**Background**

Dam owners, harbour contractors and police search teams look at walls, hulls and the bottom before they send a diver. They need a tethered underwater ROV that two people can bring in a van and put in by hand. A small subsea workshop will build 60 a year. Its trade is sheet metal and turning. It has tooling money for one simple mould, and two fitters.

**Goals**

- Move ahead, sideways, up and down, and turn on the spot. Pull at least 150 N ahead when held still.
- Show the pilot what lies ahead, above and below without pitching the vehicle, with a second view astern, in dark water.
- Carry 2.3 kg of tools, weighed in water.
- Let worn propellers and their wet bearings be changed on the quay without opening a sealed space.
- Cost no more than €15,000 in parts and shop hours, without tether and sonar.

**Constraints**

- Fresh and salt water to 300 m (3 MPa); longer tethers may follow later.
- Stows in a locker of 750 × 450 × 350 mm with the tether off.
- At most 25 kg in air, ready to dive.
- The existing console supplies 165 V DC, 1,250 W at the vehicle, through a 13 mm tether 152 m long. The tether ends in a moulded grip with a 5 mm shackle and two tails: power (3 contacts) and data (8 contacts).
- It may be hoisted by the tether; allow a 400 N pull.
- It carries the customers' scanning sonar, 50 mm across and 78 mm high, upright at the bow. The sonar is held from below by two M4 screws 36 mm apart, and must be guarded from above.

The designer's answer:

**What the water asks**

Three cases size the vehicle. At 300 m every dry space carries 3 MPa from outside. Hoisting puts 400 N on one point at the stern, about twice the weight. Holding station takes 150 N ahead, from a supply of 1,250 W that also feeds lamps and cameras.

The vehicle must also float level with no help from the pilot. So the lift goes on top and the weight at the bottom.

**Four thrusters, and where they fit**

Ahead, turn, sideways and heave are four motions, so four thrusters are the fewest that give them all. Three would lose sideways hold along a dam wall. Four angled horizontal units plus a vertical one would steer more evenly, but a fifth thruster adds a motor, a driver, a sealed can and two connectors to the price.

Two thrusters sit at the stern, 122 mm either side of the centre line, and steer by unequal thrust. The lateral and vertical units would both like to stand at the centre of mass, about 5 mm ahead of the middle. Their cans are 58 mm thick and the lateral one crosses the centre line, so they can't share the spot. The lateral unit goes 24 mm aft of the middle and the vertical one 50 mm ahead. The stern pair can trim out the lateral offset. Nothing trims out the vertical one, which stays open.

**Float and ballast**

The float is 650 × 380 × 57 mm, with a 120 mm well for the vertical thruster and a notch at the bow for the sonar. Subsea foam of 250 kg/m³ crushes at 5 MPa, which leaves room over 3. A denser foam would be safer, but the float holds about 12 litres, so every extra 100 kg/m³ costs 1.2 kg of lift. It is routed, skinned in glass-epoxy and painted.

Six stainless blocks of 46 × 40 × 30 mm are bolted to the inner sides of the skids. They weigh about 2.6 kg, or 2.3 kg in water. The crew takes them off to carry tools, which hang from four M6 holes in the cradle cross members.

**A frame without a jig**

Skids, posts, beams and cross members are 5052 sheet, 4 and 5 mm thick, cut by laser and, except for the flat posts, bent. A welded tube frame would have fewer screws, but it needs a jig, and a bent skid would scrap it. At 60 a year bolts win. Two 25 × 25 × 3 mm angles under the top beams carry the inner thrusters, the bow camera and the tow bar.

The tow bar is 30 × 20 mm and spans 154 mm. At its middle, less the 8 mm eye-bolt hole, 400 N gives 400 × 154 / 4 / 1,800 mm³ = 9 MPa.

**Turning a propeller at 3 MPa**

A shaft seal is the cheap answer. But 3 MPa pushes a 10 mm shaft inward with 236 N, more than twice the thrust, and the seal wears. Instead, two magnet rings pull each other round through a closed titanium cup, and every seal is static.

The cup's wall is 0.8 mm thick: 3 × 14.8 / 0.8 = 56 MPa. It must be thin and a poor conductor, because eddy currents in it brake the motor. Aluminium conducts about fourteen times as well as titanium.

The motor gives 0.75 N m at 3,200 rpm, which is 250 W. I estimate that the cup takes 0.045 N m and bearings and water 0.025, which leaves 0.68 N m for the propeller. The coupling slips at 2.1 N m against a peak of 0.9. Four thrusters should draw 4 × 1.7 A × 165 V = 1,120 W, so about 130 W would remain for a load of some 50 W.

The propeller runs on two PEEK bushes over a 9.95 mm stainless axle. The axle screws onto the outside of the cup. Take off one nut and the propeller and its rotor draw out through the duct; then the axle unscrews, and the cup stays sealed.

**Where the one mould goes**

All four thrusters are alike except for one left-hand propeller, so 240 ducts a year share one shape. That is the piece worth the mould. Propellers come in two hands and would need two moulds, so they are printed in nylon. The cans are turned from 6061 and anodised.

**Seeing all round**

A camera behind a dome sees only one side, and tilting a whole camera can needs a moving seal or a flexing cable. Here the camera turns inside a fixed clear tube lying across the bow, 90 mm outside with an 8 mm wall. A slip ring carries power and video, so it turns without end.

A 30 rpm gear motor drives 17:85 gears, which gives 36 degrees a second and 0.27 N m. The carrier is out of balance by less than 0.01 N m, so the rest is for friction. The brackets reach 5 mm ahead of the tube and take the knocks. A cross member at the tips of the skids would hide a strip of about 19 degrees straight below the camera. So the bow one stands between the post feet and shares their bolts; its edge lies 20 mm behind the lens and 121 mm below it, about 9 degrees off straight down. The stern camera is fixed, in a can of its own, and two 20 W lamps stand at the bow.

**Electronics and cables**

One aluminium tube, 100 mm across and 300 mm long, lies in acetal cradles on the port side. Its tray hangs on the bow cap and draws out with it. Wide ears on the tray lead the converter's heat into that cap. The aft cap's leads end in one connector, which is joined by hand inside the open mouth.

Only 165 V connectors have 3 or 4 contacts, so power can't be plugged into a signal port. The tether pulls on its shackle, and its two tails hang slack to clips under the aft beam.

**Bought parts**

Motors, magnet rings, bearings, connectors, cameras, lamps, converter, slip ring and gear motor are bought. So are the zinc anode and the eye bolt.

**Assembly and service**

The lower frame is bolted first. Housing, lamps, stern camera and stern thrusters go into it from above and from the two ends. The rails, with the lateral and vertical thrusters and the bow camera, are built as a second unit and lowered on. Float, guard and ballast come last. For service the float lifts off after four fixings.

**Check against the brief**

- Motions: met, with four thrusters, but full heave also pitches the vehicle (see the end).
- Pull of 150 N: to be tested; I estimate 85 N from each stern thruster, 170 N together, and size the parts for 90 N each.
- View: missed in part. The tilt turns full circle and the second camera looks astern, but both lamps shine ahead, so in dark water little shows above, below or astern. Downward, the bow cross member comes in about 9 degrees aft of vertical, and three leads cross the picture: the vertical thruster's about 12 degrees to port, the sonar's about 28 degrees to port and the starboard lamp's about 21 degrees ahead. Upward, the sonar comes in about 14 degrees aft of vertical. Before release, three more 20 W lamps must be added, facing down, astern and, through a well in the float, up, with all five dimmed to share the 40 W that two draw now. The float must grow to make up for the well and for the lamps' weight of about 0.26 kg in water, since only 0.1 kg of lift is to spare. Still to be worked out are the lamps' places and brackets, their feed, since the housing has only one port to spare, and the float's new size and trim. The three leads must also be tied back along the housing, so that they cross no further forward than the bow cross member. The model has neither these lamps nor the larger float yet, and its leads still cross the view.
- Tools of 2.3 kg: to be tested in a trim tank. With all ballast off the vehicle weighs 18.2 kg and displaces about 20.6 litres, so in fresh water only about 0.1 kg of lift is left over.
- Salt water: not shown. It lifts about 0.5 kg more (20.9 × 0.025), and the trim weights for that aren't in the model yet. The life of the one 118 g zinc anode must be worked out.
- Quayside change of propeller and bushes: met; the 99 mm propeller passes the 102 mm duct, and no sealed joint is touched.
- Depth of 300 m: to be tested in a pressure tank. The housing tube works at 52 MPa, its caps at about 57 MPa before their ports are counted, and the clear tube at 19 MPa. The cup's wall bears 56 MPa, and by my estimate about twice that at its corners. The lift that the foam loses at 3 MPa, by squeeze and creep, has yet to be found.
- Locker: met, at 650 × 380 × 310 mm over the guard.
- Mass: met, at 20.8 kg ready to dive and 18.2 kg without ballast.
- Supply: not shown. Rated torque takes about 1,170 W of the 1,250 if motor and driver together reach 89%, so their draw must be measured. Four thrusters at their 2.2 A peak would ask for 1,450 W, so the controller must keep them from peaking together.
- Hoisting at 400 N: to be tested. The vehicle hangs stern up, so the pull runs nearly along the eye bolt, which is rated for 140 kg that way. A jerk straight up, across the eye, also bends the thin aft top beam. With hinged ends it would see about 280 MPa at its 24 mm hole, over its yield of 193. It must be thickened, or the help of its bolted ends and the float worked out. Then that case and the tether's moulded grip need a pull test.
- Sonar: met; it stands 9 mm below its guard.
- Cost: not costed; parts and shop hours must be priced against the €15,000. The unwelded frame, the single mould, the printed propellers and the common thruster serve it.

The weak spot is heave. Full vertical thrust acts about 45 mm ahead of the centre of mass: 85 N × 0.045 m = 3.8 N m. The righting moment is 204 N × 0.061 m = 12.4 N m at most, so the vehicle pitches by about 18 degrees, and more with drag. As drawn, pilots will have to climb and dive gently. Before release the vertical thruster must move closer to the centre of mass and the lateral one make room, or the customers must agree to the pitching.

design.py (build123d, millimetres) builds the pieces and their assembly, and ends with product, the parts list, where each made piece names the folder of its shop programs. Its other words: bodies: what moves as one, the first standing still; joins: how the copies of a body hold; joints: a tree, each at 0 in the pose drawn; couples: gears, screws, belts and cables; cables: drawn only; order: each copy with the way it comes from, and how far; show: about six seconds of the product at work; yearly: how many are made in a year; spec: the ratings, loads, sizes and flows of such a product; drives: what moves each axis; tools: tool points with their payload; balances: it walks, flies, swims or balances. Part 1 of 4:

FILE: design.py
"""Tethered inspection ROV: four magnetically coupled thrusters and a tilting camera in a bolted frame under a float.

x runs aft, y to starboard, z up. Round pieces are built about their own z."""

import functools
import math

from build123d import *


# ---- Fasteners and seals
PORT_THREAD = 11.11  # 7/16-20 UNF bulkhead port
PITCH = {1.6: 0.35, 2: 0.4, 3: 0.5, 4: 0.7, 5: 0.8, 6: 1, 8: 1.25, 10: 1.5, 12: 1, PORT_THREAD: 1.27}
TAP_DRILL = {2: 1.6, 3: 2.5, 4: 3.3, 5: 4.2, 6: 5, 8: 6.8, PORT_THREAD: 9.9}
CLEAR = {1.6: 1.8, 2: 2.4, 3: 3.4, 4: 4.5, 5: 5.5, 6: 6.6, 10: 10.5}
SINK = 2.24  # ISO 10642 head over thread diameter
LARGE_WASHER, SHAFT_WASHER = (6.4, 18, 1.6), (4.3, 12, 1)  # ISO 7093 M6 and M4: bore, outside, thickness
THRUST_WASHER, CLIP_WASHER = (6.4, 17, 3), (4.3, 9, 0.8)  # DIN 7349 M6 and ISO 7089 M4
TOOTHED = {3: (3.2, 6, 0.2), 6: (6.4, 11.8, 0.4)}  # DIN 6798 V, countersunk
LOCK_M3, LOCK_M4 = (6.2, 1.3, 0.8), (7.6, 1.5, 0.9)  # DIN 127 B: outside, width, thickness
EDGE = 0.5  # lead-in chamfer
SEAL_PLAY = 0.06  # H8/f7, taken off the spigot
SEAL_LEAD, SEAL_FLARE = 2.2, 1.6  # 20 degree lead-in for an O-ring
MOUTH_L, SPIGOT_STEP = 8, 1.5  # a wider mouth lets the O-ring pass the screw holes untouched
SQUEEZE, GROOVE_WIDE = 0.2, 1.28  # of the cord
CORD, BIG_CORD, SMALL_CORD = 2.62, 3.5, 2

# ---- Float
FLOAT_L, FLOAT_W, FLOAT_T, FLOAT_Z = 650, 380, 57, 218
FLOAT_CORNER, FLOAT_SLOPE, FLOAT_DROP, FLOAT_BLEND, FLOAT_UNDER = 36, 20, 15, 14, 6
NOTCH_W, NOTCH_X, NOTCH_CORNER = 96, -225, 30
WELL_D = 120
FOAM_DENSITY, SKIN_WEIGHT = 250, 450  # kg/m3 and g/m2
FIX_Y, FIX_AFT = 112, 8  # the four fixings; aft of the middle of a top beam
SLEEVE_D = 14
HEAD_POCKET_DEPTH = 4  # over the screws in the top beams
GUARD_L, GUARD_W, GUARD_T, GUARD_Z = 256, 30, 5, 288
GUARD_RISE, GUARD_FOOT, GUARD_TOP = 17, 86, 58
STUD_L, STUD_TOP = 95, 300

# ---- Frame
FRAME_W, BAR_T, PLATE_T = 360, 5, 4
SKID_L, SKID_H, SKID_RETURN, SKID_BEND, SKID_BOLT_Z = 640, 30, 42, 10, 19
SKID_IN = FRAME_W / 2 - BAR_T
POST_W, POST_X, POST_FOOT, POST_BOLTS, POST_BOLT_Z = 50, (-228, 172), 4, 24, 196
POST_IN = SKID_IN - BAR_T
BEAM_TAB = 34
CROSS_W, CROSS_Z, STERN_CROSS_X = 40, 4, 266
CROSS_TOP = CROSS_Z + PLATE_T
CRADLE_X = (-115, 30)
PAYLOAD_Y, PAYLOAD_BOLTS = -17, 270  # two M6 holes in each cradle cross member, centred under the spare lift
RAIL, RAIL_T, RAIL_Y, RAIL_FROM, RAIL_TO = 25, 3, 77, -231, 292  # angle 25 x 25 x 3
RAIL_TOP = FLOAT_Z - PLATE_T
RAIL_BOLT_Y, RAIL_BOLT_Z = 92, 200
HANGER_EAR, HANGER_EAR_H, HANGER_BOLTS, HANGER_NECK, HANGER_FOOT, HANGER_RIM = 41, 20, (20, 32), 66, 40, 12
HANGER_CUT_W, HANGER_CUT_H = 72, 36
TOW_W, TOW_H, TOW_X, TOW_SCREWS, TOW_TAP = 30, 20, 274, 15, 15
BALLAST_L, BALLAST_W, BALLAST_H, BALLAST_Z, BALLAST_TAP = 46, 30, 40, 23, 17
BALLAST_X = {-1: (-169, -66, -16), 1: (-169, -16, 221)}  # port and starboard: level to 2 degrees, and just afloat in fresh water
ANODE_L, ANODE_H, ANODE_T, ANODE_X, ANODE_Z = 62, 46, 6, 113, 31

# ---- Thrusters; z runs from the cable end to the propeller
STERN_X, STERN_Y, STERN_Z = 292, 122, 130  # middle of the duct's outlet
LATERAL_X, LATERAL_Y, LATERAL_Z, LATERAL_SADDLE_Y = 24, 164, 145, 44
VERTICAL_X, VERTICAL_Z, VERTICAL_SADDLE_Z = -50, 241, 99
SHELL_D, SHELL_BORE, SHELL_END = 58, 52, 123
CAP_T, CAP_END, CAP_ROUND, CAP_FLOOR, CAP_POCKET, CAP_SCREW_Z, CAP_SEAL_Z = 8, 24, 6, 12, 32, 13, 20
RADIAL_SCREWS, RADIAL_TAP = 3, 7
WALL_FROM, WALL_TO = 48, 58  # the shell's bearing wall
WIRE_TURN, WIRE_R, WIRE_NOTCH = 20, 22, 5  # where the motor's two leads pass the driver board
WIRE_SLOT_R, WIRE_SLOT_L, WIRE_SLOT_W = 18, 14, 11  # their plugs pass the bearing wall
BEARING_BORE, BEARING_D, BEARING_W, BEARING_RING, BEARING_RELIEF = 8, 22, 7, 12.5, 18  # 608
SEAT_PLAY, JOURNAL = 0.02, 8.005  # of a bearing ring that slides or is bonded; the motor shaft's journals, ground to 8 k5
MOTOR_WAVE, TILT_WAVE = (17.8, 21.6, 0.3, 1.2), (15.3, 18.6, 0.25, 1)  # wave washers: bore, outside, sheet, fitted height
RING_GAP = 0.5  # between a bearing's inner ring and its shields
STATOR_D, STATOR_BORE, STATOR_L, STATOR_Z, STATOR_RIM, WINDING_H = 50, 35, 25, 67, 1.6, 4
STATOR_SEAT, WINDING_ROOM, STATOR_SLOTS = 50.05, 48.4, 18
ROTOR_D, ROTOR_BORE, ROTOR_OVER, ROTOR_SEAT = 33.8, 26, 2, 25.97
SHAFT_SHOULDER, SHAFT_COLLAR, SHAFT_COLLAR_T, SHAFT_END, SHAFT_NOSE, SHAFT_TAP = 12.4, 28, 2, 128.5, 7.98, 8
SHAFT_SEAT, SHAFT_TIGHT, SHAFT_STOP = 11, 0.03, STATOR_Z - ROTOR_OVER - SHAFT_COLLAR_T  # under the light hub of the magnet rotor
KEY_W, KEY_L, KEY_Z, KEY_SEAT, KEY_TOP = 2, 10, 113, 2.8, 5  # DIN 6885 A 2 x 2 x 10
PLATE_FROM, PLATE_TO, PLATE_PLAY = 98, 107, 0.4  # the bearing plate, which the wave washer holds against the cup
PLATE_HUB, PLATE_FLANGE = 30, 6
HUB_D, HUB_NOSE, HUB_WAIST, HUB_COLLAR, HUB_COLLAR_T, HUB_POCKET, HUB_FLOOR = 19.95, 12, 16, 23, 2, 13, 129
MAGNET_Z, MAGNET_L, INNER_MAGNET, OUTER_MAGNET = 127, 25, (20, 27), (32.4, 41)
CUP_BORE, CUP_D, CUP_FLANGE, CUP_FLOOR, CUP_END, CUP_SEAL_Z, CUP_SCREW_Z = 28, 29.6, 126, 153, 156, 111, 118
CUP_MOUTH, CUP_MOUTH_TO, CUP_THROAT, CUP_THROAT_TO = 42, 114, 33, 122
PILOT_D, PILOT_L, CUP_STUD_END = 7, 2, 167  # the axle's seat on the cup
AXLE_D, AXLE_END = 9.95, 197
AXLE_FLANGE, AXLE_FLANGE_T, AXLE_SEAT, AXLE_TAP, AXLE_PLAIN, AXLE_KEY = 19, 1.5, 4, 13, 2, 3
END_PLAY = 0.2
BUSH_BORE, BUSH_D, BUSH_L, BUSH_FLANGE, BUSH_T, BUSH_TIGHT = 10.04, 12, 10, 18, 1, 0.06  # the bore is 10 E10 once pressed in
BELL_D, BELL_ROOM, BELL_STEP, BELL_STEP_Z, BELL_BOSS = 45, 33, 39, 154, 18
BELL_FLOOR = CUP_END + AXLE_FLANGE_T + END_PLAY + BUSH_T
BELL_TOP, BELL_END = BELL_FLOOR + 5, BELL_FLOOR + 21
AXLE_SHOULDER = BELL_END + BUSH_T + END_PLAY
PROP_D, PROP_PITCH, PROP_BLADES, PROP_Z, PROP_END, PROP_NOSE = 99, 85, 3, 165, 177.5, 36
PROP_SCREW_R, PROP_SCREW_Z, PROP_SCREW_POCKET = 13.5, 175, 6
BLADE_ROWS = ((14, 20, 4.5), (26, 32, 3.6), (37, 42, 3), (51, 42, 2.4))  # radius, chord, thickness
PRINT_PLAY = 0.3
DUCT_FROM, DUCT_TO, DUCT_D, DUCT_OUTLET_D, DUCT_BORE, DUCT_WALL = 123, 185, 114, 110, 102, 4
COLLAR_D, COLLAR_FROM, COLLAR_TO, COLLAR_PLAY, STRUT_T, STRUT_W = 66, 110, 130, 0.2, 4.4, 17
LIP_Z, STRUT_Z, THROAT_Z, DRAFT = 126, 120, 138, 0.6  # the mould parts at the lip, along the struts and in the throat
BOARD_T, DRIVER_D, DRIVER_POST_R, DRIVER_POST_L = 1.6, 50, 19, 6
DRIVER_PLUGS, PHASE_PITCH = {"lead": (0, 0), "phases": (-19.5, 4.5), "halls": (18.5, -8.5)}, 2.5  # all face the cap

# ---- Saddles: a thin slit band on a pylon, edge-on to the thruster's stream
SADDLE_L, SADDLE_H, SADDLE_WALL, SADDLE_PLAY, SADDLE_BLEND, SADDLE_EDGE = 34, POST_IN - STERN_Y, 3, 0.1, 7, 1
PYLON_W, SADDLE_SCREWS, SADDLE_TAP = 14, 22, 14
SADDLE_SLIT, SADDLE_EAR, SADDLE_EAR_TO, PINCH_Y = 1.5, 6, 43, 37
DOWEL_D, DOWEL_L, DOWEL_IN, DOWEL_TIGHT, DOWEL_PLAY, DOWEL_Z, DOWEL_ASIDE = 4, 8, 4, 0.02, 0.2, 54, 11  # it places and clocks a can in its saddle

# ---- Cradles: split clamps, whose screws pull on barrel nuts
CRADLE_T, CRADLE_H, CRADLE_BASE, CRADLE_SCREWS, CRADLE_WAIST = 20, 57, 52, 84, 38
CLAMP_GAP, CLAMP_WALL, CLAMP_EAR, CLAMP_EAR_H = 0.5, 7, 22, 32
BARREL_D, BARREL_HOLE, BARREL_SLOT = 10, 10.2, 1.5  # cross dowel M6 10 x 20
BARREL_CLAMP, BARREL_BASE, BARREL_PAST = 15, 11, 9  # its axis under the split and over the base, and the screw's hole beyond it

# ---- Electronics housing; z runs aft from the tube's bow end
TUBE_D, TUBE_WALL, TUBE_L, TUBE_X, TUBE_Y = 100, 3.5, 300, -245, -92
TUBE_Z, TUBE_BORE = CROSS_TOP + CRADLE_H, TUBE_D - 2 * TUBE_WALL
TUBE_SEAT, TUBE_SEAT_L = 94, 22
LID_T, LID_END, LID_FLOOR, LID_POCKET, LID_SCREW_Z, LID_SEAL_Z, LID_SCREWS = 8, 28, 12, 70, 13, 22, 4
PORT_R, PORTS = 28, 6  # and one in the middle
PRY_X, PRY_GAP = 48, 2  # two slots for a screwdriver between a cap and the tube
TRAY_W, TRAY_T, TRAY_Y, TRAY_EAR, TRAY_EAR_TIP, TRAY_CUT, TRAY_TOP = 86, 2, -9, 20, -34, 13, 34
GUIDE_T, GUIDE_PLAY, TRAY_PLAY = 2, 0.5, 1
TRAY_SCREWS = ((-36, -18), (36, -18))
# D-sub size C between the tray and the aft cap's leads: length, width and height of flange, nose and back
DOCK_FLANGE, DOCK_NOSE, DOCK_BACK = (69.3, 12.5, 0.8), (54.8, 7.9, 6), (54.5, 10.5, 8)
DOCK_Y, DOCK_Z, DOCK_HOLES, DOCK_GAP, DOCK_PLAY = 23, 260, 63.5, 6.4, 0.8
DOCK_WAYS = {"tether data": -23, "rear camera": -16, "tether power": -6, "port": 4, "lateral": 13, "starboard": 22}  # empty places part 165 V from the signals
EARTH_R, CAP_EARTH_R, CAP_EARTH_TURN, BOND_R, EARTH_TAP = 38.5, 19.5, 90, 44, 5  # earth screws in the caps
LUG_T, LUG_D, LUG_BARREL, LUG_NECK, LUG_SLEEVE, LUG_TURN = 0.75, 5.7, 3.3, 5, 10, 145
ANODE_LUG_D, ANODE_LUG_NECK = 11.6, 11
DOCK_BUSH = DOCK_FLANGE[-1] + DOCK_GAP
TRAY_FROM, DOCK_TOP = LID_END - LID_T, DOCK_Z + DOCK_BUSH + DOCK_FLANGE[-1]
TRAY_L = DOCK_Z - GUIDE_T - TRAY_FROM
CLINCH_D, CLINCH_L = 4.2, 8
POWER_W, POWER_L, POWER_Z, CONTROL_W, CONTROL_L, CONTROL_Z, BOARD_INSET = 70, 140, 172, 64, 170, 135, 5
CONTROL_PROP = (CONTROL_W / 2 - BOARD_INSET, -10)  # a fifth post, beside the sockets in the board's middle
BRICK_W, BRICK_L, BRICK_H, BRICK_HOLES, BRICK_Z = 58, 61, 12.7, (48.3, 50.8), 65  # half brick
TRAY_HOLE_D, TRAY_SLIT, TRAY_HOLES = 8, 5, ((37, 150), (-37, 228))  # a lead and its split grommet are laid in from the edge
# Sockets on the boards, from the board's middle with y aft
POWER_PLUGS = {"tether": (14, 55), "starboard": (-24, 45), "port": (24, 34), "vertical": (-24, 23), "lateral": (24, 12),
               "converter": (-24, -11), "commands": (-28, -49)}
CONTROL_PLUGS = {"dock": (-6, 76), "commands": (20, 5), "power": (15, -38), "port lamp": (-14, -78), "depth": (0, -78),
                 "starboard lamp": (14, -78), "camera": (-10, -66), "sonar": (10, -66), "spare": (-18, -54)}

# ---- Bow camera; z runs to starboard from the middle of the tube, x looks ahead
CAMERA_X, CAMERA_Z = -268, 162
GLASS_D, GLASS_BORE, GLASS_L = 90, 74, 140
END_T, END_L, END_FLOOR, END_POCKET, END_SEAL_Z = 10, 24, 13, 64, 17  # the two caps
END_Z = GLASS_L / 2 + END_T
END_SCREW_R, END_SCREW_TAP, END_PORT_X = 26, 7.5, -18
TILT_POST_R, TILT_POST_L, TILT_POSTS, POST_TAP = 26, 30, 3, 7
TILT_PLATE_D, TILT_PLATE_T, TILT_BOSS_D, TILT_BOSS_L, TILT_BORE = 68, 2.5, 26, 10, 15
TILT_PLATE_Z = END_FLOOR - END_Z + TILT_POST_L
SMALL_BORE, SMALL_D, SMALL_W, SMALL_RING = 10, 19, 5, 12.9  # 6800
MODULE, PINION_TEETH, WHEEL_TEETH, BACKLASH = 0.5, 17, 85, 0.05
GEAR_DISTANCE = MODULE * (PINION_TEETH + WHEEL_TEETH) / 2
WHEEL_T, WHEEL_Z, WHEEL_BORE, WHEEL_SCREW_R, WHEEL_TAP, PINION_T, PINION_Z, PINION_PLAY = 4, -31.5, 12, 13, 5, 5, -32, 0.04
GEARMOTOR_W, GEARMOTOR_H, GEARMOTOR_GEARS, GEARMOTOR_CAN, GEARMOTOR_APART = 12, 10, 9, 15, 9  # N20
GEARMOTOR_SHAFT, GEARMOTOR_FLAT, GEARMOTOR_SHAFT_L, GEARMOTOR_BOSS, GEARMOTOR_BOSS_H, GEARMOTOR_HOLE = 3, 2.5, 10, 4, 0.8, 4.2
DRUM_D, DRUM_L, DRUM_STEP, DRUM_NECK, DRUM_SLOT, DRUM_FLAT, DRUM_BORE = 40, 50, 36, 11.96, 36, 2, 5
DRUM_POCKET_L, DRUM_POCKET_W, DRUM_POCKET_DEPTH, DRUM_POCKET_CORNER = 28, 20, 10, 6  # behind the camera, for its socket and spare lead
CODE_D, CODE_T, READER_GAP, READER_L, READER_W, READER_T, READER_HOLE = 19, 2, 0.5, 22, 16, 1, 6  # tilt encoder
READER_SCREWS = ((-27, -5), (-27, 5))
SLIP_SCREW_R, SLIP_TAP = 10, 5
MODULE_W, MODULE_T, MODULE_HOLES, MODULE_TAP, LENS_D, LENS_L = 32, 12, 28, 5, 14, 19  # board camera
MODULE_SOCKET = (6, 5, 3.5)  # JST SH, on its back
CAMERA_BOLT_X = (-205, -191)
BRACKET_R, BRACKET_NOSE, BRACKET_RIM, BRACKET_PORT = 36, 50, 10, 23  # the nose is a bumper ahead of the clear tube

# ---- Rear camera, lamps, sonar, tether
REAR_X = 223
CAN_END, CAN_ROOM, CAN_APERTURE, WINDOW_D, WINDOW_T = 66, 50, 20, 40, 8
BEZEL_T, BEZEL_BORE, BEZEL_SCREW_R, BEZEL_SCREWS, BEZEL_TAP = 2, 34, 24.5, 4, 7
LAMP_X, LAMP_Y, LAMP_Z, LAMP_L, LAMP_D, LAMP_NECK, LAMP_BEZEL_D, LAMP_BEZEL_L = -203, 146, 152, 116, 40, 24, 52, 16
LAMP_STUD, LAMP_SLIT = 17, 6  # the lead, with the nut already on it, is laid in through the slit
LAMP_PLATE_T, LAMP_PLATE_FROM, LAMP_PLATE_TO, LAMP_PLATE_W, LAMP_PLATE_L = 4, 106, 181, 38, 49
SONAR_D, SONAR_H, SONAR_SCREWS, SONAR_HOLE = 50, 78, 36, 24
TETHER_D, TETHER_DROOP = 13, 48
EYE_D, EYE_WIRE, EYE_COLLAR, EYE_SHANK = 36, 8, 20, 13  # DIN 580 M8
SHACKLE_WIRE, SHACKLE_GAP, SHACKLE_L = 5, 10, 22
GRIP_D, GRIP_FROM, GRIP_TO, GRIP_BRANCH, GRIP_BOOT, WHIP_D, WHIP_APART = 24, 34, 70, 43, 20, 8, 11
CLIP_W, CLIP_T, CLIP_LEGS, CLIP_SCREW, CLIP_HOLE, CLIP_END = 10, 1.2, 2.6, 12, 4.4, 17  # P-clips for the whips
CLIP_AXIS = WHIP_D / 2 + CLIP_T
SOCKET_HEX, SOCKET_HEX_H, SOCKET_NOSE, SOCKET_H, SOCKET_TAIL = 17, 5, 12, 14, 12  # wet-mate connectors
PLUG_D, PLUG_H, PLUG_L, BOOT_D, BOOT_Z, BOOT_L = 18, 24, 40, 10, 18, 24
CONTACT_D, CONTACT_L, CONTACT_R = 1.2, 5, {2: 1.6, 3: 2.2, 4: 2.8, 6: 3.4, 8: 4}  # each number of ways has its own circle
O_RING_BORE = {SHELL_BORE: 47.29, GLASS_BORE: 69.52, TUBE_SEAT: 88, WINDOW_D: 36}  # AS568-134 and -148; metric 88 x 3.5 and 36 x 2

UP = (Align.CENTER, Align.CENTER, Align.MIN)
DOWN = (Align.CENTER, Align.CENTER, Align.MAX)
SIDES = (-1, 1)  # port, starboard


# ======== Sketches, holes and patterns
def outline(*corners):
    """A closed sketch through corners (x, y) or (x, y, radius)."""
    with BuildSketch() as sketch:
        Polygon(*[c[:2] for c in corners], align=None)
        for x, y, radius in (c for c in corners if len(c) > 2):
            fillet(sketch.vertices().sort_by_distance((x, y, 0))[0], radius)
    return sketch.sketch


def half_section(*corners):
    """The half section of a turned piece through corners (diameter, z) or (diameter, z, chamfer)."""
    with BuildSketch() as sketch:
        Polygon(*[(c[0] / 2, c[1]) for c in corners], align=None)
        for d, z, size in (c for c in corners if len(c) > 2):
            chamfer(sketch.vertices().sort_by_distance((d / 2, z, 0))[0], size)
    return Plane.XZ * sketch.sketch


def channel(width, legs, t, radius):
    """The section of a bent U: its back lies on y = 0 and its legs rise along y."""
    w = width / 2
    return outline((-w, legs), (-w, 0, radius + t), (w, 0, radius + t), (w, legs), (w - t, legs), (w - t, t, radius), (t - w, t, radius), (t - w, legs))


def groove_d(bore, cord):
    return round(bore - 2 * cord * (1 - SQUEEZE), 1)


def groove_w(cord):
    return round(cord * GROOVE_WIDE, 1)


def seal_groove(bore, z, cord):
    """Corners of an O-ring groove in a spigot, with z rising."""
    low, high = z - groove_w(cord) / 2, z + groove_w(cord) / 2
    return (bore - SEAL_PLAY, low), (groove_d(bore, cord), low), (groove_d(bore, cord), high), (bore - SEAL_PLAY, high)


def stepped_mouth(bore, end, way):
    """Corners of a bore's mouth, from its end inward."""
    wide = bore + SEAL_FLARE
    return [(wide, end, 0.3), (wide, end + way * MOUTH_L), (bore, end + way * (MOUTH_L + SEAL_LEAD))]


def stepped_spigot(bore, shoulder, way):
    """Corners of the spigot that fills such a mouth, from its shoulder on."""
    wide = bore + SPIGOT_STEP
    return [(wide, shoulder), (wide, shoulder + way * (MOUTH_L - EDGE)), (bore - SEAL_PLAY, shoulder + way * (MOUTH_L + EDGE))]


def drill_depth(d, depth):
    """How deep the tap drill's full diameter goes under a thread of that depth."""
    return depth + 2 * PITCH[d]


@functools.cache
def tapped(d, depth):
    """A blind tapped hole, down from z = 0, with its run-out and drill point."""
    core, floor = TAP_DRILL[d], drill_depth(d, depth)
    with BuildPart() as hole:
        revolve(half_section((0, 0), (d, 0), (d, -depth), (core, -depth), (core, -floor), (0, -floor - 0.3 * core)), Axis.Z)
    return hole.part


@functools.cache
def drilled(d, depth):
    """A blind hole, down from z = 0, with its drill point."""
    with BuildPart() as hole:
        revolve(half_section((0, 0.5), (d, 0.5), (d, -depth), (0, -depth - 0.3 * d)), Axis.Z)
    return hole.part


@functools.cache
def countersunk(d, depth):
    """A clearance hole for an ISO 10642 screw, down from z = 0."""
    with BuildPart() as hole:
        revolve(half_section((0, 0.5), (SINK * d + 1, 0.5), (CLEAR[d], (CLEAR[d] - SINK * d) / 2), (CLEAR[d], -depth), (0, -depth)), Axis.Z)
    return hole.part


def facing(point, way, x_dir=None):
    """A place whose z points that way."""
    return Location(Plane(origin=point, x_dir=x_dir, z_dir=way))


def ring(radius, z, count, start=0):
    return [Rot(0, 0, start + k * 360 / count) * Pos(radius, 0, z) for k in range(count)]


def radial(d, z, count=RADIAL_SCREWS, start=90):
    """Places round a cylinder whose z points outward."""
    return [place * Rot(0, 90, 0) for place in ring(d / 2, z, count, start)]


def pair(middle, apart):
    return [middle - apart / 2, middle + apart / 2]


def board_holes(width, length, *between):
    return [(x, y) for x in pair(0, width - 2 * BOARD_INSET) for y in (*pair(0, length - 2 * BOARD_INSET), *between)]


FLIP = Rot(180, 0, 0)
JOINT_BOLT_X = [x for p in POST_X for x in pair(p, POST_BOLTS)] + [STERN_CROSS_X, *CRADLE_X]
HANGER_BOLT_X = [VERTICAL_X - SADDLE_H - b for b in HANGER_BOLTS] + [LATERAL_X + SADDLE_H + b for b in HANGER_BOLTS]
FIX_X = [x + FIX_AFT for x in POST_X]
MODULE_SCREWS = [(s * MODULE_HOLES / 2, s * MODULE_HOLES / 2) for s in SIDES]
FIXINGS = [Pos(x, s * FIX_Y) for x in FIX_X for s in SIDES]
RAIL_HEADS = [Pos(x, s * RAIL_BOLT_Y) for x in FIX_X for s in SIDES]
CLIP_HEADS = [Pos(FIX_X[1], y) for y in pair(0, SONAR_SCREWS)]
HEAD_POCKETS = RAIL_HEADS + CLIP_HEADS
CROSS_ENDS = [facing((0, s * SKID_IN, SKID_BOLT_Z - CROSS_Z), (0, s, 0)) for s in SIDES]
PAYLOAD_HOLES = [Pos(0, y, PLATE_T) for y in pair(PAYLOAD_Y, PAYLOAD_BOLTS)]
CRADLE_MOUNT = [Pos(0, y, PLATE_T) for y in pair(TUBE_Y, CRADLE_SCREWS)]
POST_MOUNT = [Pos(x, STERN_Z, BAR_T) for x in pair(0, SADDLE_SCREWS)]
TOW_ENDS = [facing((x, s * RAIL_Y, 0), (0, s, 0)) for x in pair(0, TOW_SCREWS) for s in SIDES]
BALLAST_HOLE = Pos(0, SKID_BOLT_Z - BALLAST_Z)
TUBE_SCREWS = [place for z in (LID_SCREW_Z - LID_T, TUBE_L + LID_T - LID_SCREW_Z) for place in radial(TUBE_D, z, LID_SCREWS, 45)]
CAP_HOLES, CUP_HOLES = (radial(SHELL_BORE + SPIGOT_STEP, z) for z in (CAP_SCREW_Z, CUP_SCREW_Z))
CAP_EARTH, LID_EARTH = Rot(0, 0, CAP_EARTH_TURN) * Pos(CAP_EARTH_R, 0, CAP_END), facing((0, EARTH_R, LID_END), (0, 0, 1), (0, -1, 0))
LID_BOND = Rot(0, 0, -180 / PORTS) * Pos(BOND_R, 0) * FLIP
DOCK_SCREWS = [(x, DOCK_Y) for x in pair(0, DOCK_HOLES)]
CAN_DOWEL = facing((0, SHELL_D / 2, DOWEL_Z), (0, 1, 0))
PINCH_X = PYLON_W / 2 + SADDLE_SLIT + SADDLE_EAR
PINCH = facing((PINCH_X, -PINCH_Y, 0), (1, 0, 0))
SADDLE_FEET = [facing((0, -SADDLE_H, z), (0, -1, 0)) for z in pair(0, SADDLE_SCREWS)]
CRADLE_FEET = [facing((x, -CRADLE_H, 0), (0, -1, 0)) for x in pair(0, CRADLE_SCREWS)]
CLAMP_SEATS, CLAMP_SPLIT = ([facing((x, y, 0), (0, 1, 0)) for x in pair(0, TUBE_D + CLAMP_EAR)] for y in (CLAMP_EAR_H, -CLAMP_GAP))
CRADLE_HOLES = [(place, BARREL_CLAMP) for place in CLAMP_SPLIT] + [(place, BARREL_BASE) for place in CRADLE_FEET]
BARRELS = [Pos((place * Pos(0, 0, -depth)).position) for place, depth in CRADLE_HOLES]
LID_HOLES = radial(TUBE_SEAT + SPIGOT_STEP, LID_SCREW_Z, LID_SCREWS, 45) + [Pos(x, y, LID_END) for x, y in TRAY_SCREWS] + [LID_EARTH]
DRUM_HOLES = [facing((DRUM_FLAT, y, z), (1, 0, 0)) for y, z in MODULE_SCREWS]
POWER_HOLES, CONTROL_HOLES = board_holes(POWER_W, POWER_L, 0), [*board_holes(CONTROL_W, CONTROL_L), CONTROL_PROP]
POWER_POSTS = [(x, POWER_Z + z) for x, z in POWER_HOLES]
CONTROL_POSTS = [(x, CONTROL_Z + z) for x, z in CONTROL_HOLES]
BRICK_SCREWS = [(x, z) for x in pair(0, BRICK_HOLES[0]) for z in pair(BRICK_Z, BRICK_HOLES[1])]


# ======== Float
def float_plan():
    with BuildSketch() as plan:
        RectangleRounded(FLOAT_L, FLOAT_W, FLOAT_CORNER)
        with Locations((-FLOAT_L / 2, 0)):
            SlotCenterToCenter(FLOAT_L + 2 * NOTCH_X, NOTCH_W, mode=Mode.SUBTRACT)
        fillet(plan.vertices().sort_by_distance((-FLOAT_L / 2, 0, 0))[:2], NOTCH_CORNER)
    return plan.sketch


def make_float():
    # Closed-cell subsea buoyancy foam of FOAM_DENSITY, grade HCP 50, which crushes at 5 MPa, under a painted glass-epoxy skin
    # The skin is a coat, with no thickness of its own
    with BuildPart() as block:
        extrude(float_plan(), amount=FLOAT_T)
        top = block.faces().sort_by(Axis.Z)[-1]
        chamfer(top.edges(), FLOAT_SLOPE, FLOAT_DROP, reference=top)
        levels = block.edges().filter_by(Plane.XY).group_by(Axis.Z)
        fillet(levels[-1] + levels[-2], FLOAT_BLEND)
        fillet(block.edges().group_by(Axis.Z)[0], FLOAT_UNDER)
        with Locations((VERTICAL_X, 0)):
            Hole(WELL_D / 2)
        with Locations(*FIXINGS):
            Hole(SLEEVE_D / 2)
        with Locations(*HEAD_POCKETS):
            Cylinder(SLEEVE_D / 2, HEAD_POCKET_DEPTH, align=UP, mode=Mode.SUBTRACT)
    return block.part


def make_float_sleeve():
    with BuildPart() as sleeve:
        d = SLEEVE_D - 0.2
        revolve(half_section((CLEAR[6], 0), (d, 0, EDGE), (d, FLOAT_T, EDGE), (CLEAR[6], FLOAT_T)), Axis.Z)
    return sleeve.part


def make_guard():
    t, rise = GUARD_T, GUARD_RISE
    lean = t * math.tan(math.atan2(rise, GUARD_FOOT - GUARD_TOP) / 2)
    half = [(GUARD_TOP, rise, 2 * t), (GUARD_FOOT, 0, 3 * t), (GUARD_L / 2, 0), (GUARD_L / 2, t), (GUARD_FOOT + lean, t, 2 * t), (GUARD_TOP + lean, rise + t, 3 * t)]
    with BuildPart() as guard:
        extrude(Plane.YZ * outline(*half, *[(-c[0], *c[1:]) for c in reversed(half)]), amount=GUARD_W / 2, both=True)
        fillet(guard.edges().filter_by(Axis.Z), 6)
        with Locations(*[(0, s * FIX_Y) for s in SIDES]):
            Hole(CLEAR[6] / 2)
    return guard.part


# ======== Frame
def skid_holes(side):
    """On the skid's outer face; the port skid also carries the anode."""
    along = JOINT_BOLT_X + list(BALLAST_X[side]) + ([ANODE_X] if side < 0 else [])
    return [facing((x, 0, SKID_BOLT_Z), (0, side, 0)) for x in along]


def skid(side):
    with BuildPart() as bar:
        extrude(Rot(0, 0, 90 + 90 * side) * channel(SKID_L, SKID_RETURN, BAR_T, SKID_BEND), amount=SKID_H)
        fillet(bar.edges().filter_by(Axis.X).group_by(Axis.Y)[-1 if side < 0 else 0], 5)
        with Locations(*skid_holes(side)):
            add(countersunk(6, BAR_T), mode=Mode.SUBTRACT)
    return bar.part


def make_port_skid():
    return skid(-1)


def make_starboard_skid():
    return skid(1)


def make_post():
    with BuildPart() as post:
        with BuildSketch():
            with Locations((0, POST_FOOT)):
                RectangleRounded(POST_W, FLOAT_Z - POST_FOOT, 2, align=(Align.CENTER, Align.MIN))
            with Locations(*[(x, z) for x in pair(0, POST_BOLTS) for z in (SKID_BOLT_Z, POST_BOLT_Z)]):
                Circle(CLEAR[6] / 2, mode=Mode.SUBTRACT)
        extrude(amount=BAR_T)
        with Locations(*POST_MOUNT):
            add(countersunk(5, BAR_T), mode=Mode.SUBTRACT)  # for a saddle or a lamp bracket
    return post.part


def make_top_beam():
    with BuildPart() as beam:
        extrude(Plane.YZ * Rot(0, 0, 180) * channel(2 * POST_IN, BEAM_TAB, PLATE_T, PLATE_T), amount=POST_W / 2, both=True)
        fillet(beam.edges().filter_by(Axis.Y).group_by(Axis.Z)[0], 4)
        with Locations(*[facing((x, 0, POST_BOLT_Z - FLOAT_Z), (0, 1, 0)) for x in pair(0, POST_BOLTS)]):
            Hole(CLEAR[6] / 2)
        with Locations(*[(FIX_AFT, s * y) for y in (FIX_Y, RAIL_BOLT_Y) for s in SIDES]):
            Hole(CLEAR[6] / 2)
        with Locations(*[(FIX_AFT, y) for y in pair(0, SONAR_SCREWS)]):
            Hole(CLEAR[4] / 2)
        with Locations((FIX_AFT, 0)):
            Hole(SONAR_HOLE / 2)
    return beam.part


def cross_member(holes, screw):
    with BuildPart() as member:
        extrude(Plane.YZ * channel(2 * SKID_IN, SKID_H - CROSS_Z, PLATE_T, PLATE_T), amount=CROSS_W / 2, both=True)
        fillet(member.edges().filter_by(Axis.Y).group_by(Axis.Z)[-1], 4)
        with Locations(*CROSS_ENDS):
            Hole(CLEAR[6] / 2, PLATE_T)
        with Locations(*holes):
            Hole(CLEAR[screw] / 2)
    return member.part


def make_bow_cross_member():
    """It stands between the feet of the bow posts and shares their bolts, so that the bow camera sees straight down."""
    with BuildPart() as member:
        extrude(Plane.YZ * channel(2 * POST_IN, SKID_H - CROSS_Z, PLATE_T, PLATE_T), amount=CROSS_W / 2, both=True)
        fillet(member.edges().filter_by(Axis.Y).group_by(Axis.Z)[-1], 4)
        with Locations(*[facing((x, 0, SKID_BOLT_Z - CROSS_Z), (0, 1, 0)) for x in pair(0, POST_BOLTS)]):
            Hole(CLEAR[6] / 2)
    return member.part


def make_stern_cross_member():
    return cross_member([(x, 0) for x in pair(0, SADDLE_SCREWS)], 5)


def make_cradle_cross_member():
    return cross_member(CRADLE_MOUNT + PAYLOAD_HOLES, 6)


def rail_holes(side):
    """(place, screw) in a rail whose heel lies on the x axis."""
    upright = [(x, 5) for x in (*CAMERA_BOLT_X, *HANGER_BOLT_X)] + [(x, 6) for x in pair(TOW_X, TOW_SCREWS)]
    return [(Pos(x, side * (RAIL_BOLT_Y - RAIL_Y), 0), 6) for x in FIX_X] + [(facing((x, 0, RAIL_BOLT_Z - RAIL_TOP), (0, -side, 0)), m) for x, m in upright]


def rail_section(side):
    return (0, 0), (side * RAIL, 0), (side * RAIL, -RAIL_T), (side * RAIL_T, -RAIL_T), (side * RAIL_T, -RAIL), (0, -RAIL)


def rail(side):
    with BuildPart() as bar:
        extrude(Plane.YZ.offset(RAIL_FROM) * outline(*rail_section(side)), amount=RAIL_TO - RAIL_FROM, dir=(1, 0, 0))
        for place, screw in rail_holes(side):
            with Locations(place):
                Hole(CLEAR[screw] / 2)
    return bar.part


def make_port_rail():
    return rail(-1)


def make_starboard_rail():
    return rail(1)


def hanger(holes):
    """A plate that hangs between the rails by two ears and carries a saddle on y = 0; z = 0 is the line of the ears' bolts."""
    ear, low = HANGER_EAR_H / 2, min(z for _, z in holes) - HANGER_RIM
    left, right = pair(sum(x for x, _ in holes) / len(holes), HANGER_FOOT)
    face = outline((-RAIL_Y, ear), (-RAIL_Y, -ear), (-HANGER_NECK, -ear, 3), (left, low, 8), (right, low, 8), (HANGER_NECK, -ear, 2), (RAIL_Y, -ear), (RAIL_Y, ear))
    with BuildPart() as plate:
        extrude(Plane.XY.offset(low) * channel(2 * RAIL_Y, HANGER_EAR, PLATE_T, PLATE_T), amount=ear - low)
        extrude(Plane.XZ * face, amount=HANGER_EAR, both=True, mode=Mode.INTERSECT)
        fillet(plate.edges().filter_by(Axis.X).group_by(Axis.Y)[-1], 4)
        with Locations(*[facing((0, y, 0), (1, 0, 0)) for y in HANGER_BOLTS], *[facing((x, 0, z), (0, 1, 0)) for x, z in holes]):
            Hole(CLEAR[5] / 2)
    return plate.part


def make_vertical_hanger():
    with BuildPart() as plate:
        add(hanger([(0, z) for z in pair(VERTICAL_SADDLE_Z - RAIL_BOLT_Z, SADDLE_SCREWS)]))
        with BuildSketch(Plane.XZ):
            RectangleRounded(HANGER_CUT_W, 2 * HANGER_CUT_H, 10)  # room for the duct
        extrude(amount=-PLATE_T, mode=Mode.SUBTRACT)
    return plate.part


def make_lateral_hanger():
    return hanger([(x, LATERAL_Z - RAIL_BOLT_Z) for x in pair(-LATERAL_SADDLE_Y, SADDLE_SCREWS)])


def make_tow_bar():
    with BuildPart() as bar:
        Box(TOW_W, 2 * RAIL_Y, TOW_H)
        with Locations(*TOW_ENDS):
            add(tapped(6, TOW_TAP), mode=Mode.SUBTRACT)
        with Locations(facing((0, 0, 0), (1, 0, 0))):
            Hole(8 / 2)  # M8 for the DIN 580 eye bolt
    return bar.part


def make_ballast_block():
    with BuildPart() as block:
        Box(BALLAST_L, BALLAST_H, BALLAST_W, align=DOWN)
        with Locations(BALLAST_HOLE):
            add(tapped(6, BALLAST_TAP), mode=Mode.SUBTRACT)
    return block.part


def make_camera_bracket():
    bolts = [(CAMERA_X - x, RAIL_BOLT_Z - CAMERA_Z) for x in CAMERA_BOLT_X]
    r, aft, top = BRACKET_R, bolts[-1][0] - BRACKET_RIM, bolts[-1][1] + BRACKET_RIM
    with BuildPart() as bracket:
        extrude(outline((BRACKET_NOSE, -r, 30), (BRACKET_NOSE, r, 30), (CAMERA_X - RAIL_FROM, top, 30), (aft, top, 6), (aft, top - 2 * BRACKET_RIM, 10), (-r, -r, 30)), amount=PLATE_T)
        with Locations(*bolts):
            Hole(CLEAR[5] / 2)
        with Locations(*ring(END_SCREW_R, 0, 2, 90)):
            Hole(CLEAR[4] / 2)
        with Locations((END_PORT_X, 0)):
            Hole(BRACKET_PORT / 2)
    return bracket.part


def lamp_bracket_holes(side):
    return [facing((x, 0, STERN_Z - LAMP_Z), (0, side, 0)) for x in pair(0, SADDLE_SCREWS)]


def make_port_lamp_bracket():
    t, back = LAMP_PLATE_T, LAMP_X - POST_X[0] + LAMP_PLATE_T
    front = back - LAMP_PLATE_L
    section = outline((front, 0), (back, 0, 2 * t), (back, LAMP_PLATE_W), (back - t, LAMP_PLATE_W), (back - t, t, t), (front, t))
    with BuildPart() as bracket:
        extrude(Plane.XY.offset(LAMP_PLATE_FROM - LAMP_Z) * section, amount=LAMP_PLATE_TO - LAMP_PLATE_FROM)
        fillet(bracket.edges().filter_by(Axis.X).group_by(Axis.Y)[-1] + bracket.edges().filter_by(Axis.Y).group_by(Axis.X)[0], 4)
        with Locations(*lamp_bracket_holes(-1)):
            Hole(CLEAR[5] / 2)
        with Locations(facing((0, POST_IN - LAMP_Y, 0), (1, 0, 0))):
            Hole(CLEAR[10] / 2)
        with Locations((back, POST_IN - LAMP_Y, 0)):
            Box(2 * t, LAMP_PLATE_W, LAMP_SLIT, align=(Align.CENTER, Align.MIN, Align.CENTER), mode=Mode.SUBTRACT)
    return bracket.part


def make_starboard_lamp_bracket():
    with BuildPart() as bracket:
        mirror(make_port_lamp_bracket(), about=Plane.XZ)
    return bracket.part


def saddle_outline():
    half, band = PYLON_W / 2, SHELL_D / 2 + SADDLE_WALL
    with BuildSketch() as face:
        Circle(band)
        add(outline((-half, 0), (-half, -SADDLE_H), (half, -SADDLE_H), (PINCH_X, -SADDLE_EAR_TO, 2), (PINCH_X, 0)))
        fillet(face.vertices().filter_by_position(Axis.Y, -band, -band / 2), SADDLE_BLEND)
    return face.sketch


def saddle_notch():
    with BuildSketch(Plane.XY.offset(DOWEL_D / 2 - DOWEL_ASIDE)) as notch:
        with Locations((0, (SHELL_D + SADDLE_WALL) / 2)):
            Rectangle(DOWEL_D + DOWEL_PLAY, 4 * SADDLE_WALL)
    return notch.sketch


def make_saddle():
    with BuildPart() as saddle:
        extrude(saddle_outline(), amount=SADDLE_L / 2, both=True)
        chamfer(saddle.faces().filter_by(Plane.XY).edges(), SADDLE_EDGE)
        Hole((SHELL_D + SADDLE_PLAY) / 2)
        chamfer(saddle.edges(Select.LAST).filter_by(GeomType.CIRCLE), EDGE)
        extrude(saddle_notch(), amount=-SADDLE_L, mode=Mode.SUBTRACT)
        with Locations((PYLON_W / 2, 0)):
            Box(SADDLE_SLIT, SADDLE_H, SADDLE_L, align=(Align.MIN, Align.MAX, Align.CENTER), mode=Mode.SUBTRACT)
        with Locations(PINCH):
            CounterBoreHole(5 / 2, CLEAR[5] / 2, SADDLE_EAR)  # M5 through the pylon
        with Locations(*SADDLE_FEET):
            add(tapped(5, SADDLE_TAP), mode=Mode.SUBTRACT)
    return saddle.part


def make_cradle():
    w = TUBE_D / 2 + CLAMP_EAR
    half = [(w, -CLAMP_GAP), (w, -CLAMP_EAR_H, 6), (CRADLE_BASE, -CRADLE_WAIST, 6), (CRADLE_BASE, -CRADLE_H, 2)]
    with BuildPart() as block:
        extrude(outline(*half, *[(-c[0], *c[1:]) for c in reversed(half)]), amount=CRADLE_T / 2, both=True)
        Hole(TUBE_D / 2)
        with Locations(*BARRELS):
            Hole(BARREL_HOLE / 2)
        for place, barrel in CRADLE_HOLES:
            with Locations(place):
                add(drilled(CLEAR[6], barrel + BARREL_PAST), mode=Mode.SUBTRACT)
    return block.part


def make_cradle_cap():
    ear = CLAMP_EAR_H
    with BuildPart() as cap:
        with BuildSketch() as face:
            Circle(TUBE_D / 2 + CLAMP_WALL)
            RectangleRounded(TUBE_D + 2 * CLAMP_EAR, 2 * ear, 1.5)
            fillet(face.vertices().filter_by_position(Axis.Y, ear - 0.1, ear + 0.1).sort_by_distance((0, ear, 0))[:2], 6)
            Circle(TUBE_D / 2, mode=Mode.SUBTRACT)
            split(bisect_by=Plane.ZX.offset(CLAMP_GAP))
        extrude(amount=CRADLE_T / 2, both=True)
        with Locations(*CLAMP_SEATS):
            Hole(CLEAR[6] / 2)
    return cap.part


# ======== Thruster
def wire_slots():
    with BuildSketch(Plane.XY.offset(WALL_FROM)) as slots:
        with PolarLocations(WIRE_SLOT_R, 2, WIRE_TURN):
            SlotOverall(WIRE_SLOT_L, WIRE_SLOT_W, rotation=90)
    return slots.sketch


def make_thruster_shell():
    seat, bore, stop = WALL_TO - BEARING_W - MOTOR_WAVE[-1], BEARING_D + SEAT_PLAY, PLATE_TO - PLATE_FLANGE - PLATE_PLAY
    with BuildPart() as shell:
        revolve(half_section(
            (SHELL_D, CAP_T, EDGE), (SHELL_D, SHELL_END, EDGE), *stepped_mouth(SHELL_BORE, SHELL_END, -1),
            (SHELL_BORE, stop), (STATOR_SEAT, stop, 0.3), (STATOR_SEAT, STATOR_Z),
            (WINDING_ROOM, STATOR_Z), (WINDING_ROOM, WALL_TO), (bore, WALL_TO, EDGE), (bore, seat), (BEARING_RELIEF, seat),
            (BEARING_RELIEF, WALL_FROM), (SHELL_BORE, WALL_FROM), *stepped_mouth(SHELL_BORE, CAP_T, 1)[::-1]), Axis.Z)
        extrude(wire_slots(), amount=WALL_TO - WALL_FROM, mode=Mode.SUBTRACT)
        chamfer(shell.edges(Select.LAST).group_by(Axis.Z)[0], EDGE)
        with Locations(CAN_DOWEL):
            add(drilled(DOWEL_D - DOWEL_TIGHT, DOWEL_IN + EDGE), mode=Mode.SUBTRACT)
        with Locations(*ring(DRIVER_POST_R, WALL_FROM, 2, 90)):
            Cylinder(3 / 2, WALL_TO - WALL_FROM, align=UP, mode=Mode.SUBTRACT)  # M3
        with Locations(*radial(SHELL_D, CAP_SCREW_Z)):
            add(countersunk(3, 4), mode=Mode.SUBTRACT)
        with Locations(*radial(SHELL_D, CUP_SCREW_Z)):
            Hole(CLEAR[3] / 2, 4)
    return shell.part


def can_cap():
    spigot = SHELL_BORE - SEAL_PLAY
    with BuildPart() as cap:
        revolve(half_section(
            (PORT_THREAD, 0), (SHELL_D, 0), (SHELL_D, CAP_T, EDGE), *stepped_spigot(SHELL_BORE, CAP_T, 1), *seal_groove(SHELL_BORE, CAP_SEAL_Z, CORD),
            (spigot, CAP_END, EDGE), (CAP_POCKET, CAP_END, EDGE), (CAP_POCKET, CAP_FLOOR), (PORT_THREAD, CAP_FLOOR)), Axis.Z)
        fillet(cap.faces().sort_by(Axis.Z)[0].outer_wire().edges(), CAP_ROUND)
        with Locations(*CAP_HOLES):
            add(tapped(3, RADIAL_TAP), mode=Mode.SUBTRACT)
    return cap.part


def make_thruster_cap():
    with BuildPart() as cap:
        add(can_cap())
        with Locations(CAP_EARTH):
            add(tapped(3, EARTH_TAP), mode=Mode.SUBTRACT)
    return cap.part


def make_bearing_plate():
    d, seat, bore, step = SHELL_BORE - 0.03, PLATE_FROM + BEARING_W, BEARING_D + SEAT_PLAY, PLATE_TO - PLATE_FLANGE
    with BuildPart() as plate:
        revolve(half_section(
            (bore, PLATE_FROM, EDGE), (PLATE_HUB, PLATE_FROM, EDGE), (PLATE_HUB, step), (d, step, 0.3), (d, PLATE_TO, EDGE),
            (BEARING_RELIEF, PLATE_TO), (BEARING_RELIEF, seat), (bore, seat)), Axis.Z)
    return plate.part


def make_rotor_hub():
    seat_from, seat_to = STATOR_Z - ROTOR_OVER, STATOR_Z + STATOR_L + ROTOR_OVER
    with BuildPart() as hub:
        revolve(half_section(
            (SHAFT_SEAT, SHAFT_STOP, 0.3), (SHAFT_COLLAR, SHAFT_STOP, EDGE), (SHAFT_COLLAR, seat_from), (ROTOR_SEAT, seat_from), (ROTOR_SEAT, seat_to, EDGE), (SHAFT_SEAT, seat_to)), Axis.Z)
    return hub.part


def make_motor_shaft():
    start, journal, seat = WALL_TO - BEARING_W, PLATE_FROM + BEARING_W, SHAFT_SEAT + SHAFT_TIGHT
    with BuildPart() as shaft:
        revolve(half_section(
            (0, start), (JOURNAL, start, EDGE), (JOURNAL, WALL_TO), (SHAFT_SHOULDER, WALL_TO), (SHAFT_SHOULDER, SHAFT_STOP), (seat, SHAFT_STOP), (seat, PLATE_FROM, 0.3),
            (JOURNAL, PLATE_FROM), (JOURNAL, journal), (SHAFT_NOSE, journal), (SHAFT_NOSE, SHAFT_END, EDGE), (0, SHAFT_END)), Axis.Z)
        with BuildSketch(Plane.YZ.offset(KEY_SEAT)):
            with Locations((0, KEY_Z)):
                SlotOverall(KEY_L, KEY_W, rotation=90)
        extrude(amount=KEY_W, mode=Mode.SUBTRACT)
        with Locations((0, 0, SHAFT_END)):
            add(tapped(4, SHAFT_TAP), mode=Mode.SUBTRACT)
    return shaft.part


def make_inner_rotor():
    start, shoulder, collar, end = PLATE_FROM + BEARING_W, PLATE_TO + 1, MAGNET_Z - HUB_COLLAR_T, MAGNET_Z + MAGNET_L
    with BuildPart() as hub:
        revolve(half_section(
            (BEARING_BORE, start, 0.3), (HUB_NOSE, start), (HUB_NOSE, shoulder), (HUB_WAIST, shoulder, EDGE), (HUB_WAIST, collar),
            (HUB_COLLAR, collar, EDGE), (HUB_COLLAR, MAGNET_Z), (HUB_D, MAGNET_Z),
            (HUB_D, end, EDGE), (HUB_POCKET, end), (HUB_POCKET, HUB_FLOOR), (BEARING_BORE, HUB_FLOOR)), Axis.Z)
        with Locations((KEY_TOP / 2, 0, start)):
            Box(KEY_TOP, KEY_W, HUB_FLOOR - start, align=UP, mode=Mode.SUBTRACT)
    return hub.part


def make_barrier_cup():
    """The wall between the coupling's magnet rings is thin, since its eddy currents brake the motor."""
    spigot, pilot, stud = SHELL_BORE - SEAL_PLAY, PILOT_D - SEAT_PLAY, CUP_END + PILOT_L
    with BuildPart() as cup:
        revolve(half_section(
            (0, CUP_FLOOR), (CUP_BORE, CUP_FLOOR), (CUP_BORE, CUP_THROAT_TO, 1), (CUP_THROAT, CUP_THROAT_TO), (CUP_THROAT, CUP_MOUTH_TO, 1),
            (CUP_MOUTH, CUP_MOUTH_TO), (CUP_MOUTH, PLATE_TO, EDGE), (spigot, PLATE_TO, EDGE),
            *seal_groove(SHELL_BORE, CUP_SEAL_Z, CORD), *stepped_spigot(SHELL_BORE, SHELL_END, -1)[::-1], (SHELL_D, SHELL_END), (SHELL_D, CUP_FLANGE, EDGE),
            (CUP_D, CUP_FLANGE), (CUP_D, CUP_END, 1), (pilot, CUP_END), (pilot, stud - EDGE), (6, stud), (6, CUP_STUD_END, 0.7), (0, CUP_STUD_END)), Axis.Z)  # M6
        with Locations(*CUP_HOLES):
            add(tapped(3, RADIAL_TAP), mode=Mode.SUBTRACT)
    return cup.part

def axle_blank():
    flange, seat, floor = CUP_END + AXLE_FLANGE_T, CUP_END + AXLE_SEAT, AXLE_END - AXLE_KEY - 1
    with BuildPart() as axle:
        revolve(half_section(
            (0, seat), (PILOT_D, seat), (PILOT_D, CUP_END, EDGE), (AXLE_FLANGE, CUP_END), (AXLE_FLANGE, flange), (AXLE_D, flange), (AXLE_D, AXLE_SHOULDER, 0.3),
            (6, AXLE_SHOULDER), (6, AXLE_END, 0.7), (AXLE_KEY, AXLE_END), (AXLE_KEY, floor), (0, floor - 0.3 * AXLE_KEY)), Axis.Z)  # M6
        with Locations(Pos(0, 0, CUP_END) * FLIP):
            add(tapped(6, AXLE_TAP), mode=Mode.SUBTRACT)
    return axle.part


def make_propeller_axle():
    """The wearing journal and thrust face; it unscrews from the cup, which stays sealed. A key in its tip holds it while the nut is set to 4 N m."""
    with BuildPart() as axle:
        add(axle_blank())
        extrude(hexagon(AXLE_KEY, AXLE_END), amount=-AXLE_KEY, mode=Mode.SUBTRACT)
    return axle.part


def make_outer_rotor():
    seat, end = OUTER_MAGNET[1] + 0.05, MAGNET_Z + MAGNET_L
    with BuildPart() as bell:
        revolve(half_section(
            (seat, MAGNET_Z, EDGE), (BELL_D, MAGNET_Z, EDGE), (BELL_D, BELL_STEP_Z), (BELL_STEP, BELL_STEP_Z), (BELL_STEP, BELL_TOP, EDGE), (BELL_BOSS, BELL_TOP),
            (BELL_BOSS, BELL_END, EDGE), (BUSH_D, BELL_END, 0.3), (BUSH_D, BELL_FLOOR, 0.3), (BELL_ROOM, BELL_FLOOR), (BELL_ROOM, end), (seat, end)), Axis.Z)
        with Locations(*ring(PROP_SCREW_R, BELL_TOP, PROP_BLADES, 60)):
            Hole(3 / 2)  # M3
    return bell.part


def blade():
    with BuildPart() as wing:
        for radius, chord, thickness in BLADE_ROWS:
            with BuildSketch(Plane.YZ.offset(radius)):
                Ellipse(chord / 2, thickness / 2, rotation=math.degrees(math.atan2(PROP_PITCH, 2 * math.pi * radius)))
        loft()
        Cylinder(PROP_D / 2, PROP_PITCH, rotation=(0, 0, 180), mode=Mode.INTERSECT)
    return wing.part


@functools.cache
def make_right_propeller():
    start = BELL_STEP_Z + PRINT_PLAY
    hub = outline((0, start), (BELL_D / 2, start), (BELL_D / 2, PROP_Z, 25), (PROP_NOSE / 2, PROP_END), (0, PROP_END))
    skirt, boss = BELL_STEP + PRINT_PLAY, BELL_BOSS + PRINT_PLAY
    with BuildPart() as propeller:
        revolve(Rot(0, 0, 180) * (Plane.XZ * hub), Axis.Z)
        with Locations(*ring(0, PROP_Z, PROP_BLADES)):
            add(blade())
        revolve(half_section((0, start), (skirt + 1, start), (skirt, start + EDGE), (skirt, BELL_TOP), (boss + 1, BELL_TOP), (boss, BELL_TOP + EDGE), (boss, PROP_END), (0, PROP_END)), Axis.Z, mode=Mode.SUBTRACT)
        with Locations(*ring(PROP_SCREW_R, PROP_END, PROP_BLADES, 60)):
            CounterBoreHole(CLEAR[3] / 2, PROP_SCREW_POCKET / 2, PROP_END - PROP_SCREW_Z)
    return propeller.part


def make_left_propeller():
    with BuildPart() as propeller:
        mirror(make_right_propeller(), about=Plane.XZ)
    return propeller.part


def strut():
    root, tip = COLLAR_D / 2, DUCT_BORE / 2
    with BuildPart() as arm:
        for radius, z in ((root - 2, STRUT_Z), (root + 1, STRUT_Z), (tip - 1, THROAT_Z), (tip + 2, THROAT_Z)):
            with BuildSketch(Plane.YZ.offset(radius)):
                with Locations((0, z)):
                    Ellipse(STRUT_W / 2, STRUT_T / 2, rotation=90)
        loft(ruled=True)
    return arm.part


def moulded_duct():
    lean, lip, throat, outlet = math.tan(math.radians(DRAFT)), DUCT_D / 2, DUCT_BORE / 2, DUCT_OUTLET_D / 2
    taper, seat, hub = (DUCT_TO - THROAT_Z) * lean, (SHELL_D + COLLAR_PLAY) / 2, COLLAR_D / 2
    nozzle = outline(
        (lip - 0.05, DUCT_FROM, 1.8), (lip, LIP_Z), (lip - 0.05, LIP_Z + 2, 6), (outlet + taper, THROAT_Z - 3, 16), (outlet, DUCT_TO, 1.5), (throat + taper, DUCT_TO, 1.5),
        (throat, THROAT_Z), (throat + 0.1, THROAT_Z - 3, 20), (lip - DUCT_WALL, DUCT_FROM, 1.8))
    collar = outline(
        (seat + (COLLAR_TO - COLLAR_FROM) * lean, COLLAR_FROM, EDGE), (hub - (STRUT_Z - COLLAR_FROM) * lean, COLLAR_FROM, 1), (hub, STRUT_Z),
        (hub - (COLLAR_TO - STRUT_Z) * lean, COLLAR_TO, 1), (seat, COLLAR_TO))
    with BuildPart() as duct:
        revolve(Plane.XZ * nozzle, Axis.Z)
        revolve(Plane.XZ * collar, Axis.Z)
        with Locations(*ring(0, 0, RADIAL_SCREWS, 30)):
            add(strut())
    return duct.part


def make_duct():
    with BuildPart() as duct:
        add(moulded_duct())
        with Locations(*radial(COLLAR_D, CUP_SCREW_Z)):
            add(countersunk(3, 5), mode=Mode.SUBTRACT)
    return duct.part


def make_driver_board():
    with BuildPart() as board:
        Cylinder(DRIVER_D / 2, BOARD_T, align=UP)
        with Locations(*ring(DRIVER_POST_R, 0, 2, 90)):
            Hole(3.2 / 2)
        with BuildSketch():
            with PolarLocations(DRIVER_D / 2, 2, WIRE_TURN):
                SlotCenterToCenter(DRIVER_D - 2 * WIRE_R, WIRE_NOTCH)
        extrude(amount=BOARD_T, mode=Mode.SUBTRACT)
    return board.part


# ======== Electronics housing
def make_housing_tube():
    end = [(TUBE_BORE, TUBE_SEAT_L + 1), (TUBE_SEAT, TUBE_SEAT_L), *stepped_mouth(TUBE_SEAT, 0, 1)[::-1], (TUBE_D, 0, EDGE)]
    with BuildPart() as tube:
        revolve(half_section(*end, *[(c[0], TUBE_L - c[1], *c[2:]) for c in reversed(end)]), Axis.Z)
        with Locations(*TUBE_SCREWS):
            add(countersunk(3, TUBE_WALL + 1), mode=Mode.SUBTRACT)
    return tube.part


def make_housing_cap():
    spigot = TUBE_SEAT - SEAL_PLAY
    with BuildPart() as cap:
        revolve(half_section(
            (PORT_THREAD, 0), (TUBE_D, 0, 2), (TUBE_D, LID_T, EDGE), *stepped_spigot(TUBE_SEAT, LID_T, 1), *seal_groove(TUBE_SEAT, LID_SEAL_Z, BIG_CORD),
            (spigot, LID_END, 1), (LID_POCKET, LID_END, EDGE), (LID_POCKET, LID_FLOOR), (PORT_THREAD, LID_FLOOR)), Axis.Z)
        with PolarLocations(PORT_R, PORTS):
            Hole(PORT_THREAD / 2)
        with Locations(*ring(PRY_X, LID_T, 2)):
            Box(LID_T, TUBE_D, PRY_GAP, align=(Align.MIN, Align.CENTER, Align.MAX), mode=Mode.SUBTRACT)
        with Locations(LID_BOND):
            add(tapped(3, EARTH_TAP), mode=Mode.SUBTRACT)
        with Locations(*LID_HOLES):
            add(tapped(3, POST_TAP), mode=Mode.SUBTRACT)
    return cap.part


def dock_holes():
    with BuildSketch() as holes:
        with Locations((0, DOCK_Y)):
            RectangleRounded(DOCK_BACK[0] + 2 * DOCK_PLAY, DOCK_BACK[1] + 2 * DOCK_PLAY, 3)
        with Locations(*DOCK_SCREWS):
            Circle(CLEAR[3] / 2)
    return holes.sketch
